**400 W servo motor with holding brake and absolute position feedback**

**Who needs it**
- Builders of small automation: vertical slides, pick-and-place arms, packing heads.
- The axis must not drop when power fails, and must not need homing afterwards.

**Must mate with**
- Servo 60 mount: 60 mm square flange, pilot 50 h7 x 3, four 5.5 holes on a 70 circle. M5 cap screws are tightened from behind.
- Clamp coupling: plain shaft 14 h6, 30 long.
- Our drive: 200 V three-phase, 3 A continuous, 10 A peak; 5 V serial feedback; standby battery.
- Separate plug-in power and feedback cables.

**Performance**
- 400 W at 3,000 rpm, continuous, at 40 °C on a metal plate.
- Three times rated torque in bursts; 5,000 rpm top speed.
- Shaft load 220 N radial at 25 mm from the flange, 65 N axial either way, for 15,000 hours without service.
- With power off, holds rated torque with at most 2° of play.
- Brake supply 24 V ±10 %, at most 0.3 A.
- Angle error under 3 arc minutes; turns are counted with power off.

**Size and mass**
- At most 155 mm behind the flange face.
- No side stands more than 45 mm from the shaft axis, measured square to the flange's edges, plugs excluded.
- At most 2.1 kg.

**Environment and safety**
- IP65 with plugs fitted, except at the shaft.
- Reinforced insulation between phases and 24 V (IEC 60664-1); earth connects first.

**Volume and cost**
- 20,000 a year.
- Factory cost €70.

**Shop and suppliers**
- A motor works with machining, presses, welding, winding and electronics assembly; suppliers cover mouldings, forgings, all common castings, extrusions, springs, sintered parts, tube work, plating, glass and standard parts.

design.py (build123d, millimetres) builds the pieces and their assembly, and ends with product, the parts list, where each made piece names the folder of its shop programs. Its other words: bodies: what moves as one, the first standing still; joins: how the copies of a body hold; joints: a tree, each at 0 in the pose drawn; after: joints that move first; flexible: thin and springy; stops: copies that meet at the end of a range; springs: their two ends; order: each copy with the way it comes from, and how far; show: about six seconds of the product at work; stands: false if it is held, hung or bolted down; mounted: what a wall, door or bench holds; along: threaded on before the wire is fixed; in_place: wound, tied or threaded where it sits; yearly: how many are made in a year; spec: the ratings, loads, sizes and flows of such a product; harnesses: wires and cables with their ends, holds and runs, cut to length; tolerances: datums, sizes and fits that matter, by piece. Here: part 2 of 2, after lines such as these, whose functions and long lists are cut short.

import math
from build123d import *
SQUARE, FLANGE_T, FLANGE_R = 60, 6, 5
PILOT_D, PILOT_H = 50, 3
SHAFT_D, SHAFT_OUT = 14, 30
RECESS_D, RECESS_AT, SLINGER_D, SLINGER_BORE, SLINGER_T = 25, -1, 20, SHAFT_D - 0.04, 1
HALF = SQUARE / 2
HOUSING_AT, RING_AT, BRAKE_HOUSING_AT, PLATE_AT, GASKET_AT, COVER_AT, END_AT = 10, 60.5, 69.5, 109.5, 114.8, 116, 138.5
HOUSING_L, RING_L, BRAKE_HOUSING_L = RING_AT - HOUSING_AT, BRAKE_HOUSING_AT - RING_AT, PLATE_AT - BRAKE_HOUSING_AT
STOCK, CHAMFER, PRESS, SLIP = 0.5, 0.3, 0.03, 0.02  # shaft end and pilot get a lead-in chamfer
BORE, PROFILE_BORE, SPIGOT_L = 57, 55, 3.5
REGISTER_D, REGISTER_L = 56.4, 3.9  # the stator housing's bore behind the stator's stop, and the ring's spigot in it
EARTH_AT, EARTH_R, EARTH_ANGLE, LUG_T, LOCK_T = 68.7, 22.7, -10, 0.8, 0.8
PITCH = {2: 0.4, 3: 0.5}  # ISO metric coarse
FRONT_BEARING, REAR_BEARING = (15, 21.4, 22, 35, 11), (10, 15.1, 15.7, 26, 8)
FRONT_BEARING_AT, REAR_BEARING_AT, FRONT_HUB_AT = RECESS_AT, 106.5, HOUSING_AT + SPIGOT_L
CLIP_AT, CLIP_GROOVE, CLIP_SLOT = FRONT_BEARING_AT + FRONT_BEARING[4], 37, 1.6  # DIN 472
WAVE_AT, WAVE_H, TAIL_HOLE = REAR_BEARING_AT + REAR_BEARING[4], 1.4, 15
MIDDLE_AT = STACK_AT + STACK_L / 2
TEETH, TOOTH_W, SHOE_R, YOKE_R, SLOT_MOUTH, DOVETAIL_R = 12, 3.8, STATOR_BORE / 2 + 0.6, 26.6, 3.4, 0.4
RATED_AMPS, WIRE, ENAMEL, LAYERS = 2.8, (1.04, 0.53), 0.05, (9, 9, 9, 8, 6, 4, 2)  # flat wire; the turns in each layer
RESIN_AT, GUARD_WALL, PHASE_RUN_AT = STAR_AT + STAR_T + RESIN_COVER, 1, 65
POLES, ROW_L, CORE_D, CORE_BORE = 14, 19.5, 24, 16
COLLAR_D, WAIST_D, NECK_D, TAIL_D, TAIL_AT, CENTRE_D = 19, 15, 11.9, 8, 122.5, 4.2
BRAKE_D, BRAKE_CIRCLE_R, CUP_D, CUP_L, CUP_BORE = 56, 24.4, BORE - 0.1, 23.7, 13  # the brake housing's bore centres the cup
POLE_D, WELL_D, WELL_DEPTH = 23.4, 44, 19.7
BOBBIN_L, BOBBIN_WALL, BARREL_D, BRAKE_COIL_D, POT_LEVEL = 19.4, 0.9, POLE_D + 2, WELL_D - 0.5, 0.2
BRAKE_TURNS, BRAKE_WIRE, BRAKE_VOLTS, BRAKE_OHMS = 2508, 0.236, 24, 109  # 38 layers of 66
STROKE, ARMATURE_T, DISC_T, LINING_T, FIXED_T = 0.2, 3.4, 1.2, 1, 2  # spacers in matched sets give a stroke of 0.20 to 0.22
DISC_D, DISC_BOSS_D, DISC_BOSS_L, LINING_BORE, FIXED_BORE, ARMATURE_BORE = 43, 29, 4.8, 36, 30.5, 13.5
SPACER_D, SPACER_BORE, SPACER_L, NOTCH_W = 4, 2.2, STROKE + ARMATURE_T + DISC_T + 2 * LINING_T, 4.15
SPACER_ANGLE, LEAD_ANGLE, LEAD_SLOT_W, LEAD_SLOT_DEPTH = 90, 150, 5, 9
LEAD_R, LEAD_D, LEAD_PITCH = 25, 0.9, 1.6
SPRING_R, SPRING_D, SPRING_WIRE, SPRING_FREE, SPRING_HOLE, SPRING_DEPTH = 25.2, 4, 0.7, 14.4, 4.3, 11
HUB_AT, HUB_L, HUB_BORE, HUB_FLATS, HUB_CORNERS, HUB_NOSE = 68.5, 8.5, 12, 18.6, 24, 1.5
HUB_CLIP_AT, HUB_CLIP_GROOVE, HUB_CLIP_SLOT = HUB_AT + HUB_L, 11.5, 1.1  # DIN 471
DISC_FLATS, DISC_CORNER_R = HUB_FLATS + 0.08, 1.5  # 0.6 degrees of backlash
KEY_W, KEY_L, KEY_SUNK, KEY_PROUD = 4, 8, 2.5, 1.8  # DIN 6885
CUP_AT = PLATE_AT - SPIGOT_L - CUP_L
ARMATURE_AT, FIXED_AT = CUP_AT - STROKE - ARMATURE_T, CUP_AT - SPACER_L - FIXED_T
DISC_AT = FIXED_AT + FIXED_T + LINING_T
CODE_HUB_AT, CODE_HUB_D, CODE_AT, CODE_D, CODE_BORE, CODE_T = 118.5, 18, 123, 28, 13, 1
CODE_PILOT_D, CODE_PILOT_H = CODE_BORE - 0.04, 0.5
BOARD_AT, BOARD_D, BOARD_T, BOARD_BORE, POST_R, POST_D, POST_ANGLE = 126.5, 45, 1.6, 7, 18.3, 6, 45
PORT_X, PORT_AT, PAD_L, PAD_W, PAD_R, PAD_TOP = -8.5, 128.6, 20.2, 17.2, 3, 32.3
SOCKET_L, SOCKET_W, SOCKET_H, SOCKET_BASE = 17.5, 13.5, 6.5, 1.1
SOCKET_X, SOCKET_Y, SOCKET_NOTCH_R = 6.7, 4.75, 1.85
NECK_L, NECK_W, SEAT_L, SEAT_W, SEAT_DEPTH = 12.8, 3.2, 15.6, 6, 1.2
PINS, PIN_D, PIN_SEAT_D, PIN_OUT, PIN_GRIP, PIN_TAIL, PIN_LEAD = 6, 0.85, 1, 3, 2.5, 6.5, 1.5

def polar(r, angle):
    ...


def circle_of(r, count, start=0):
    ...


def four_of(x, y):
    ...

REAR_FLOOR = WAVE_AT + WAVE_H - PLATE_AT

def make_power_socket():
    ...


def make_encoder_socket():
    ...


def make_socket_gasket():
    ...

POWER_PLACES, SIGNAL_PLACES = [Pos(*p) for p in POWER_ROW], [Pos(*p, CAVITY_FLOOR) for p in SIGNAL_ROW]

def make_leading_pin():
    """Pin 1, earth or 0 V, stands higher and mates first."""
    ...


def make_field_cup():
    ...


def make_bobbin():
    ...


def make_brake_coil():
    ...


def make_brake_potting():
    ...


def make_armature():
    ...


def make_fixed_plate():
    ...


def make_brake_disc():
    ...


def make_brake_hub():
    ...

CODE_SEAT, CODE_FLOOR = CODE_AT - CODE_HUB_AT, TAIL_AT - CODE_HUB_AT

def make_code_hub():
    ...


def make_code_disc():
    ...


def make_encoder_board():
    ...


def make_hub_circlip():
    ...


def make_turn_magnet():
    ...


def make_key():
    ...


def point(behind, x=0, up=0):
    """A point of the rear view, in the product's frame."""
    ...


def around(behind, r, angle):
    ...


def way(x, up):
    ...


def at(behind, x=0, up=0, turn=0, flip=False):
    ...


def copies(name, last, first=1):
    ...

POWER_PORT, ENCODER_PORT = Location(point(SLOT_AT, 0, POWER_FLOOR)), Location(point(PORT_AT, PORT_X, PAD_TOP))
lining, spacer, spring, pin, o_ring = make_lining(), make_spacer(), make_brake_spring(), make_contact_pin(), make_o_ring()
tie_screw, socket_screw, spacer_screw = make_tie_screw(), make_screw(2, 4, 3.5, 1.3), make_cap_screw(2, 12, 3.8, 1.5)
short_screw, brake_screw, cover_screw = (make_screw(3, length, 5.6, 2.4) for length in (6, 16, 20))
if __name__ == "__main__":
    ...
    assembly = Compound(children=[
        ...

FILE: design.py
        Location(point(HUB_AT + HUB_L / 2, 0, HUB_BORE / 2 - KEY_SUNK)) * make_key(),  # Key-1
        at(HUB_AT, turn=90) * make_brake_hub(),  # Brake hub-1
        at(HUB_CLIP_AT) * make_hub_circlip(),  # Hub circlip-1
        at(CUP_AT) * make_field_cup(),  # Field cup-1
        at(CUP_AT + WELL_DEPTH - BOBBIN_L, turn=LEAD_ANGLE) * make_bobbin(),  # Bobbin-1
        at(CUP_AT + WELL_DEPTH - BOBBIN_L, turn=LEAD_ANGLE) * make_brake_coil(),  # Brake coil-1
        at(CUP_AT) * make_brake_potting(),  # Brake potting-1
        *[at(CUP_AT - STROKE, *p) * spring for p in circle_of(SPRING_R, 6)],  # Brake spring
        at(ARMATURE_AT) * make_armature(),  # Armature-1
        at(DISC_AT) * make_brake_disc(),  # Brake disc-1
        at(DISC_AT, flip=True) * lining,  # Lining-1
        at(DISC_AT + DISC_T) * lining,  # Lining-2
        at(FIXED_AT) * make_fixed_plate(),  # Fixed plate-1
        *[at(CUP_AT - SPACER_L, *p) * spacer for p in circle_of(BRAKE_CIRCLE_R, 3, SPACER_ANGLE)],  # Spacer
        *[at(FIXED_AT, *p, flip=True) * spacer_screw for p in circle_of(BRAKE_CIRCLE_R, 3, SPACER_ANGLE)],  # Spacer screw, thread lock
        *[at(GASKET_AT, *p) * brake_screw for p in circle_of(BRAKE_CIRCLE_R, 4)],  # Brake screw, thread lock
        at(CODE_HUB_AT) * make_code_hub(),  # Code hub-1
        at(CODE_AT) * make_code_disc(),  # Code disc-1
        at(CODE_AT + CODE_PILOT_H) * make_turn_magnet(),  # Turn magnet-1
        at(CODE_AT + CODE_T) * short_screw,  # Hub screw, thread lock-1
        at(BOARD_AT) * make_encoder_board(),  # Encoder board-1
        *[at(BOARD_AT + BOARD_T, *p) * short_screw for p in circle_of(POST_R, 3, POST_ANGLE)],  # Board screw, thread lock
        POWER_PORT * make_power_socket(),  # Power socket-1
        ENCODER_PORT * make_encoder_socket(),  # Encoder socket-1
        ENCODER_PORT * Pos(0, 0, -SEAT_DEPTH / 2) * make_socket_gasket(),  # Socket gasket-1
        *[ENCODER_PORT * Pos(-s * SOCKET_X, s * SOCKET_Y, SOCKET_BASE) * socket_screw for s in (-1, 1)],  # Socket screw, thread lock
        *[place * make_leading_pin() for place in (POWER_PORT * POWER_PLACES[0], ENCODER_PORT * SIGNAL_PLACES[0])],  # Leading pin
        *[POWER_PORT * place * pin for place in POWER_PLACES[1:]],  # Contact pin
        *[ENCODER_PORT * place * pin for place in SIGNAL_PLACES[1:]],  # Contact pin
    ])


def made(material, finish, *names):
    return {name: {"folder": name.split(",")[0].lower().replace(" ", "_").replace("-", "_"), "material": material, "finish": finish} for name in names}


def joined(how, base, *others):
    return [[other, base, how] for other in others]


def put(side, travel, *names):
    return {"put": list(names), "from": side, "travel": travel}


def group(name, first, *steps):
    return {"group": name, "steps": [{"put": [first]}, *steps]}


def fits(datums, seats, faces=()):
    """Round faces as (diameter, z, grade), each true to the datums; flat faces as (radius, z), which set the axial gaps."""
    return {"general": "ISO 2768-mK", "datums": datums,
            "features": [*({"at": [d / 2, 0, z], "size": grade, "position": 0.03, "ra": 0.8} for d, z, grade in seats),
                         *({"at": [r, 0, z], "place": 0.05} for r, z in faces)]}


def flats(seat_point, round_point, across):
    """The four faces of the brake's square drive."""
    return {"general": "ISO 2768-mK", "datums": [seat_point, round_point],
            "features": [{"at": [*p, round_point[2]], "place": 0.015} for p in four_of(across / 2, 0)]}


def tails(on, port, places, row=(1, 0, 0)):
    """Wire ends that are soldered to pins. Each joint has a shrink sleeve"""
    ends = [(port * place * Pos(0, 0, -PIN_TAIL)).position for place in places]
    return {"on": on, "by": "solder", "at": list((ends[0] + ends[-1]) / 2), "out": DOWN, "row": list(row),
            "pins": {str(k): list(end) for k, end in enumerate(ends, 1)}}


def brake_plug(side):
    """One half of the inline pair at which the brake parts from the motor."""
    r, angle = 19, 170
    return {"on": "Lead guard-1", "by": "PicoBlade 2", "at": around(HUB_AT + 1, r, angle), "out": way(*polar(side, angle + 90)), "row": REAR}


SIGNALS = [("GND", "black"), ("+5V", "red"), ("BAT", "orange"), ("GND", "brown"), ("RS485_A", "blue"), ("RS485_B", "white")]
FRONT, REAR, UP, DOWN, PAINT = [0, -1, 0], [0, 1, 0], [0, 0, 1], [0, 0, -1], "#858585 paint"
CORE, INSULATORS = copies("Stator tooth", TEETH), copies("Tooth insulator", 2 * TEETH)
COILS, MAGNETS = copies("Stator coil", TEETH), copies("Magnet", 2 * POLES)
POWER_PINS, SIGNAL_PINS = ["Leading pin-1", *copies("Contact pin", PINS - 1)], ["Leading pin-2", *copies("Contact pin", 2 * PINS - 2, PINS)]
BRAKE_WIRES, BRAKE_AMPS = [(1, "BRAKE+", "AWG26 PTFE yellow"), (2, "BRAKE-", "AWG26 PTFE black")], round(BRAKE_VOLTS / BRAKE_OHMS, 3)

product = {
    "name": "AC servo motor",
    "yearly": 20000,
    "pieces": {
        **made("aluminium A380", PAINT, "Front flange", "Lead-out ring", "Rear plate", "Encoder cover"),
        **made("aluminium 6063-T6", PAINT, "Stator housing", "Brake housing"),
        **made("rubber NBR", "#606060 rubber", "Cover gasket", "Socket gasket"),
        **made("polyester film", "#909090 plastic", "Label"),
        **made("electrical steel M270-35A", "steel", "Stator tooth", "Rotor core"),
        **made("PPS-GF40", "#d8cfb4 plastic", "Tooth insulator", "Bobbin"),
        **made("copper winding", "copper", "Stator coil", "Brake coil"),
        **made("cast epoxy", "black plastic", "Encapsulation", "Brake potting"),
        **made("FR4", "green plastic", "Connection board", "Encoder board"),
        **made("steel C45", "steel", "Shaft"),
        **made("steel C45", "blackened steel", "Brake hub", "Brake disc"),
        **made("magnet NdFeB", "nickel", "Magnet"),
        **made("insulation winding", "#c9b46a plastic", "Magnet wrap"),  # glass tape, which runs straight from crown to crown
        **made("mild steel S235", "zinc steel", "Field cup"),
        **made("steel DC01", "nickel", "Armature", "Fixed plate"),
        **made("stainless steel 304", "stainless steel", "Slinger", "Spacer"),
        **made("bakelite", "#4a3428 plastic", "Lining"),  # resin-bonded friction compound, static coefficient 0.35 or more
        **made("spring steel", "steel", "Brake spring"),
        **made("aluminium 6061-T6", "aluminium", "Code hub"),
        **made("soda-lime glass", "clear", "Code disc"),
        **made("PBT-GF30 V0", "#858585 plastic", "Power socket", "Encoder socket", "Lead guard"),
        **made("brass C260", "gold", "Contact pin", "Leading pin"),
        **made("bolt steel 23MnB4", "zinc steel", "Tie screw, thread lock"),
        "Front bearing inner": {"bought": "BEARING 6202"},  # both bearings are 2RS C3: sealed, greased for life, with clearance for k5 journals
        "Front bearing outer": {"bought": "BEARING 6202"},
        "Rear bearing inner": {"bought": "BEARING 6000"},
        "Rear bearing outer": {"bought": "BEARING 6000"},
        "Circlip": {"bought": "bore circlip DIN 472 35 x 1.5, groove 37 x 1.6", "material": "spring steel", "finish": "blackened steel", "grams": 3.3},
        "Hub circlip": {"bought": "shaft circlip DIN 471 12 x 1, groove 11.5 x 1.1", "material": "spring steel", "finish": "blackened steel", "grams": 0.5},
        "Wave washer": {"bought": "wave spring washer for bearing 6000, 25.6 x 21.4 x 0.3, 40 N", "material": "spring steel",
                        "finish": "bright steel", "grams": 0.4, "flexible": True},
        "Key": {"bought": "parallel key DIN6885 A 4 x 4 x 8, steel C45", "material": "steel C45", "finish": "bright steel", "grams": 0.9},
        "Turn magnet": {"bought": "ring magnet 12 x 6 x 2, magnetised across, neodymium N35SH", "material": "magnet NdFeB", "finish": "nickel", "grams": 1.3},
        "O-ring": {"bought": "ORING 55x1", "material": "rubber NBR"},
        "Cover screw, thread lock": {"bought": "ISO7045 M3x20", "finish": "zinc steel"},
        "Brake screw, thread lock": {"bought": "ISO7045 M3x16"},
        "Spacer screw, thread lock": {"bought": "ISO4762 M2x12"},
        "Earth lock washer": {"bought": "spring lock washer M3, DIN 127 B, 3.1 x 6.2 x 0.8", "material": "spring steel", "finish": "zinc steel", "grams": 0.1},
        "Earth screw": {"bought": "ISO7045 M3x6"},
        "Hub screw, thread lock": {"bought": "ISO7045 M3x6"},
        "Board screw, thread lock": {"bought": "ISO7045 M3x6"},
        "Socket screw, thread lock": {"bought": "pan head screw JIS B 1111 M2 x 4", "material": "steel", "finish": "zinc steel", "grams": 0.2,
                         "threads": [{"male": True, "d": 2, "pitch": PITCH[2], "from": [0, 0, 0], "to": [0, 0, -4]}]},
    },
    "bodies": {
        "frame": ["Front flange-1"],
        "rotor": ["Shaft-1", "Rotor core-1", "Rotor core-2", *MAGNETS, "Magnet wrap-1", "Front bearing inner-1", "Rear bearing inner-1",
                  "Slinger-1", "Key-1", "Brake hub-1", "Hub circlip-1", "Code hub-1", "Code disc-1", "Turn magnet-1", "Hub screw, thread lock-1"],
        "armature": ["Armature-1"],
        "disc": ["Brake disc-1", "Lining-1", "Lining-2"],
    },
    "joins": [
        *joined("glue", "Stator housing-1", *CORE),  # a bonded shrink fit: the housing goes on at 170 C over the ring of teeth, ground to h5
        *joined("glue", "Stator housing-1", "Label-1", "Lead-out ring-1"),
        *joined("glue", "Encapsulation-1", *COILS, *INSULATORS, *CORE, "Connection board-1", "Lead guard-1"),
        *joined("solder", "Connection board-1", *COILS),
        *joined("press", "Shaft-1", "Rotor core-1", "Rotor core-2", "Front bearing inner-1", "Rear bearing inner-1", "Slinger-1"),
        *joined("glue", "Shaft-1", "Brake hub-1"),  # retaining compound, against fretting; key, shoulder and circlip hold the hub
        *joined("snap", "Shaft-1", "Hub circlip-1"),
        *joined("glue", "Front flange-1", "Front bearing outer-1"),  # retaining compound, against creep and the circlip's play
        *joined("glue", "Rotor core-1", *MAGNETS[:POLES]),
        *joined("glue", "Rotor core-2", *MAGNETS[POLES:]),
        *joined("glue", "Magnet wrap-1", *MAGNETS),
        *joined("snap", "Front flange-1", "Circlip-1"),
        *joined("glue", "Brake potting-1", "Field cup-1", "Bobbin-1", "Brake coil-1"),
        *joined("glue", "Brake disc-1", "Lining-1", "Lining-2"),
        *joined("glue", "Code hub-1", "Code disc-1", "Turn magnet-1"),
        *joined("glue", "Lead-out ring-1", "Power socket-1"),
        *joined("overmould", "Power socket-1", *POWER_PINS),
        *joined("overmould", "Encoder socket-1", *SIGNAL_PINS),
    ],
    "joints": [
        # The brake coil pulls the armature back, and the springs return it; the stator's field turns the shaft
        {"name": "release", "type": "slide", "on": "frame", "moves": "armature", "at": point(ARMATURE_AT), "axis": REAR, "range": [0, STROKE]},
        {"name": "shaft", "type": "hinge", "on": "frame", "moves": "rotor", "at": point(CLIP_AT), "axis": REAR,
         "after": {"release": STROKE, "float": STROKE / 2}},
        {"name": "float", "type": "slide", "on": "rotor", "moves": "disc", "at": point(DISC_AT), "axis": REAR, "range": [0, STROKE],
         "after": {"release": STROKE}},
    ],
    "stops": [
        {"joint": "release", "at": 0, "between": ["Armature-1", "Lining-2"]},
        {"joint": "release", "at": STROKE, "between": ["Armature-1", "Field cup-1"]},
        {"joint": "float", "at": 0, "between": ["Lining-1", "Fixed plate-1"]},
        {"joint": "float", "at": STROKE, "between": ["Lining-2", "Armature-1"]},
    ],
    "springs": [{"copy": name, "from": ["frame", point(CUP_AT + SPRING_DEPTH, *p)], "to": ["armature", point(CUP_AT - STROKE, *p)]}
                for name, p in zip(copies("Brake spring", 6), circle_of(SPRING_R, 6))],
    "order": [
        {"put": ["Stator housing-1"]},
        *[group(f"pole {k}", CORE[k], put(FRONT, 10, INSULATORS[k]), put(REAR, 10, INSULATORS[TEETH + k]), {"put": [COILS[k]], "in_place": "wound"})
          for k in range(TEETH)],
        group("stator", "@pole 0", *[put(REAR, 55, f"@pole {k}") for k in range(1, TEETH)],  # slid into the dovetails, round a mandrel
              put(REAR, 10, "Connection board-1"), {"put": ["Encapsulation-1"], "in_place": "poured"}),
        put(FRONT, 55, "@stator"),  # down to the shoulder
        group("power port", "Power socket-1", put(DOWN, 10, *POWER_PINS)),  # the socket is moulded round its pins
        group("lead-out", "Lead-out ring-1", put(UP, 15, "@power port"), put(REAR, 10, "O-ring-2")),
        put(REAR, 15, "@lead-out"),
        put(REAR, 10, "Earth lock washer-1"),
        put(REAR, 15, "Earth screw-1"),
        put(REAR, 15, "Lead guard-1"),
        group("rotor", "Shaft-1", put(REAR, 105, "Rotor core-1"), *[put(REAR, 105, *MAGNETS[k:POLES:2]) for k in (0, 1)],
              put(REAR, 90, "Rotor core-2"), *[put(REAR, 90, *MAGNETS[POLES + k::2]) for k in (0, 1)],
              {"put": ["Magnet wrap-1"], "in_place": "wound"}, put(UP, 15, "Key-1")),
        # The rotor is balanced in two planes to G2.5, with epoxy putty on the cores' ends
        group("drive end", "Front flange-1", put(REAR, 10, "O-ring-1"), put(REAR, 20, "Front bearing inner-1", "Front bearing outer-1"),
              put(REAR, 10, "Circlip-1"), put(REAR, 50, "@rotor"),  # a sleeve in the recess backs the inner ring
              put(FRONT, 35, "Slinger-1")),
        put(FRONT, 120, "@drive end"),
        put(REAR, 55, "Brake hub-1"),
        put(REAR, 50, "Hub circlip-1"),
        group("field coil", "Bobbin-1", {"put": ["Brake coil-1"], "in_place": "wound"}),
        group("lined disc", "Brake disc-1", put(FRONT, 5, "Lining-1"), put(REAR, 5, "Lining-2")),
        group("brake", "Field cup-1", put(FRONT, 25, "@field coil"), {"put": ["Brake potting-1"], "in_place": "poured"},
              put(FRONT, 15, *copies("Brake spring", 6), *copies("Spacer", 3)), put(FRONT, 15, "Armature-1"), put(FRONT, 15, "@lined disc"),
              put(FRONT, 10, "Fixed plate-1"), put(FRONT, 20, *copies("Spacer screw, thread lock", 3))),
        group("rear end", "Rear plate-1", put(FRONT, 15, "Wave washer-1", "O-ring-3"), put(FRONT, 15, "Rear bearing inner-1", "Rear bearing outer-1"),
              put(FRONT, 10, "Brake housing-1"), put(FRONT, 45, "@brake"), put(REAR, 30, *copies("Brake screw, thread lock", 4))),
        # The brake is plugged in and fed, so that its disc floats onto the hub; a sleeve in the tail hole presses the inner ring home
        put(REAR, 60, "@rear end"),
        put(REAR, 130, *copies("Tie screw, thread lock", 4)),
        put(REAR, 10, "Code hub-1"),
        put(REAR, 10, "Hub screw, thread lock-1"),
        put(REAR, 10, "Turn magnet-1"),
        put(REAR, 10, "Code disc-1"),  # its tracks are centred to 0.005 under a microscope as the shaft turns, then the glue is cured
        put(REAR, 10, "Encoder board-1"),  # shifted within its screws' play until the sensor reads best
        put(REAR, 10, *copies("Board screw, thread lock", 3)),
        put(REAR, 20, "Cover gasket-1"),
        group("encoder port", "Encoder socket-1", put(DOWN, 10, *SIGNAL_PINS)),  # the socket is moulded round its pins
        group("cover", "Encoder cover-1", put(UP, 5, "Socket gasket-1"), put(UP, 10, "@encoder port"), put(UP, 15, *copies("Socket screw, thread lock", 2))),
        put(REAR, 25, "@cover"),
        put(REAR, 30, *copies("Cover screw, thread lock", 4)),
        put([1, 0, 0], 5, "Label-1"),
    ],
    "harnesses": [  # the PTFE is etched, so that resin and glue hold on it
        {"name": "Phase leads", "after": "@lead-out",
         "ends": {"port": tails("Power socket-1", POWER_PORT, POWER_PLACES[1:4]),
                  **{phase: {"board": "Connection board-1", "ref": f"J{k}", "out": REAR, "after": "Connection board-1"} for k, phase in enumerate("UVW", 1)}},
         "holds": {"neck": {"by": "tape", "on": "Lead guard-1", "at": around(PHASE_RUN_AT, 12.5, 150), "along": way(*polar(1, 240)), "after": "Lead guard-1"}},
         "runs": [["port", 17, "neck"], ["neck", 19, "U"], ["neck", 26, "V"], ["neck", 35, around(PHASE_RUN_AT, 12.5, 210), "W"]],
         "wires": [[phase, f"port.{k}", f"{phase}.1", f"AWG22 PTFE 600 V {colour}", RATED_AMPS]
                   for k, (phase, colour) in enumerate(zip("UVW", ("red", "white", "blue")), 1)]},
        {"name": "Earth lead", "after": "@lead-out",
         "ends": {"port": tails("Leading pin-1", POWER_PORT, POWER_PLACES[:1]),
                  "frame": {"on": "Lead-out ring-1", "by": "ring M3", "at": point(EARTH_AT, *polar(EARTH_R, EARTH_ANGLE)),
                            "out": way(-0.5, 1), "row": REAR}},
         "runs": [["port", 20, "frame"]],
         "wires": [["PE", "port.1", "frame.1", "AWG22 PTFE green-yellow"]]},
        {"name": "Brake feed", "after": "Lead guard-1",
         "ends": {"port": {**tails("Power socket-1", POWER_PORT, POWER_PLACES[4:], REAR), "after": "@power port"}, "plug": brake_plug(-1)},
         "runs": [["port", 19, "plug"]],
         "wires": [[net, f"port.{k}", f"plug.{k}", wire, BRAKE_AMPS] for k, net, wire in BRAKE_WIRES]},
        {"name": "Brake leads", "after": "@rear end",
         "ends": {"plug": {**brake_plug(1), "mates": "Brake feed.plug"},
                  "coil": {"on": "Brake coil-1", "by": "lead", "at": around(CUP_AT + POT_LEVEL, LEAD_R, LEAD_ANGLE),
                           "out": FRONT, "row": way(*polar(1, LEAD_ANGLE + 90)), "pitch": LEAD_PITCH}},
         "holds": {"notch": {"by": "glue", "on": "Fixed plate-1", "at": around(FIXED_AT + FIXED_T / 2, LEAD_R - 0.5, LEAD_ANGLE), "along": FRONT,
                             "after": "Fixed plate-1"}},
         # The loop lets the rear end stand off while it is plugged, and is tucked in beside the guard as it closes
         "runs": [["coil", 8.2, "notch", 75, around(HUB_AT, 24.5, 185), around(HUB_AT + 1, 24.5, 225), around(HUB_AT, 21, 250),
                   around(HUB_AT, 17.5, 220), "plug"]],
         "wires": [[net, f"plug.{k}", f"coil.{k}", wire, BRAKE_AMPS] for k, net, wire in BRAKE_WIRES]},
        {"name": "Encoder leads", "after": "Cover gasket-1",
         "ends": {"port": {**tails("Encoder socket-1", ENCODER_PORT, SIGNAL_PLACES), "after": "@encoder port"},
                  "board": {"board": "Encoder board-1", "ref": "J1"}},
         "runs": [["port", 65, point(PORT_AT + 4.5, -11, 14), point(PORT_AT + 4.5, -15, 0), point(PORT_AT + 3.5, -7, -8), "board"]],
         "wires": [[net, f"port.{k}", f"board.{k}", f"AWG28 PTFE {colour}", 0.15] for k, (net, colour) in enumerate(SIGNALS, 1)]},
    ],
    "show": [
        {"move": {"release": STROKE, "float": STROKE / 2}, "seconds": 0.5},
        {"move": {"shaft": 1080}, "seconds": 3},
        {"move": {"shaft": 720}, "seconds": 2},
        {"move": {"release": 0, "float": 0}, "seconds": 0.5},
    ],
    "tolerances": {
        "Front flange": fits([[0, HALF - 2, 0], [PILOT_D / 2, 0, -1]],
                             [(PILOT_D, -1, "h7"), (FRONT_BEARING[3], CLIP_AT - 5, "H6"), (BORE - SLIP, HOUSING_AT + 0.5, "js7")],
                             [(HALF - 1, HOUSING_AT), (FRONT_BEARING[3] / 2 - 1, FRONT_BEARING_AT)]),
        "Stator housing": fits([[0, HALF - 1, 0], [BORE / 2, 0, 20]], [(BORE, 20, "H6"), (REGISTER_D, HOUSING_L - 2, "H7")],
                               [(HALF - 1, HOUSING_L)]),
        "Lead-out ring": fits([[0, HALF - 1, 0], [REGISTER_D / 2, 0, -1]], [(REGISTER_D - SLIP, -1, "js7"), (BORE - SLIP, RING_L + 0.5, "js7")],
                              [(HALF - 1, RING_L)]),
        "Brake housing": fits([[0, HALF - 1, 0], [BORE / 2, 0, 20]], [(BORE, 20, "H7")], [(HALF - 1, BRAKE_HOUSING_L)]),
        "Rear plate": fits([[0, HALF - 1, 0], [BORE / 2, 0, -0.5]], [(REAR_BEARING[3], 0, "H6"), (BORE - SLIP, -0.5, "js7")],
                           [(BORE / 2 - 1, -SPIGOT_L), (REAR_BEARING[3] / 2 - 1, REAR_FLOOR)]),
        "Shaft": fits([[COLLAR_D / 2 - 1, 0, CLIP_AT], [FRONT_BEARING[0] / 2, 0, CLIP_AT - 5]],
                      [(SHAFT_D, -SHAFT_OUT / 2, "h6"), (CORE_BORE, MIDDLE_AT, "js5"), (TAIL_D - SLIP, TAIL_AT - 2, "js5"),
                       (FRONT_BEARING[0], CLIP_AT - 5, "js5"), (REAR_BEARING[0], WAVE_AT - 4, "js5")],  # k5 on the bearings' bores
                      [(HUB_BORE / 2 + 0.6, HUB_AT), (REAR_BEARING[0] / 2 + 0.3, REAR_BEARING_AT), (TAIL_D / 2 - 1, TAIL_AT)]),
        "Slinger": fits([[SLINGER_D / 2 - 1, 0, 0], [SLINGER_BORE / 2, 0, SLINGER_T / 2]], [(SLINGER_BORE, SLINGER_T / 2, "H6")]),
        "Rotor core": fits([[CORE_D / 2 - 2, 0, 0], [CORE_BORE / 2, 0, 9]], [(CORE_BORE, 9, "JS5")]),
        "Field cup": fits([[POLE_D / 2, 0, CUP_L], [CUP_D / 2, 0, CUP_L / 2]], [(CUP_D, CUP_L / 2, "h8")], [(POLE_D / 2 - 2, 0)]),
        "Brake hub": flats([HUB_BORE / 2 + 2.5, 0, 0], [-HUB_BORE / 2, 0, HUB_L / 2], HUB_FLATS),
        "Brake disc": flats([DISC_D / 2 - 2, 0, 0], [DISC_BOSS_D / 2, 0, -DISC_BOSS_L / 2], DISC_FLATS),
        "Code hub": fits([[TAIL_D / 2 - 1, 0, CODE_FLOOR], [TAIL_D / 2, 0, 2]], [(TAIL_D, 2, "H6"), (CODE_PILOT_D, CODE_SEAT + CODE_PILOT_H / 2, "h6")],
                         [(CODE_HUB_D / 2 - 1, CODE_SEAT)]),
        "Code disc": fits([[CODE_D / 2 - 1, 0, 0], [CODE_BORE / 2, 0, CODE_T / 2]], [(CODE_BORE, CODE_T / 2, "H7")]),
    },
    "stands": False,
    "mounted": ["Front flange-1"],
    "spec": {
        "mates": [["Front flange-1", "servo 60"]],
        "size": [SQUARE, SHAFT_OUT + END_AT, HALF + PAD_TOP + SOCKET_H],
        "grams": 1820,
        "volts": 200,  # three phases from a separate drive, which has the fuses and the overload trip; the brake takes 24 V DC
        "watts": 400, "rpm": 3000,  # rated output at the shaft; 6000 rpm at most
        "celsius": [-20, 105], "ambient": 85,  # from cold storage to the frame at full load; the air in the encoder cover
        "loads": [{"joint": "shaft", "newton_metres": 3.8},
                  {"on": "Shaft-1", "newtons": 245, "way": DOWN, "at": point(5 - SHAFT_OUT)},
                  {"on": "Shaft-1", "newtons": 74, "way": REAR, "at": point(-SHAFT_OUT)}],
    },
}
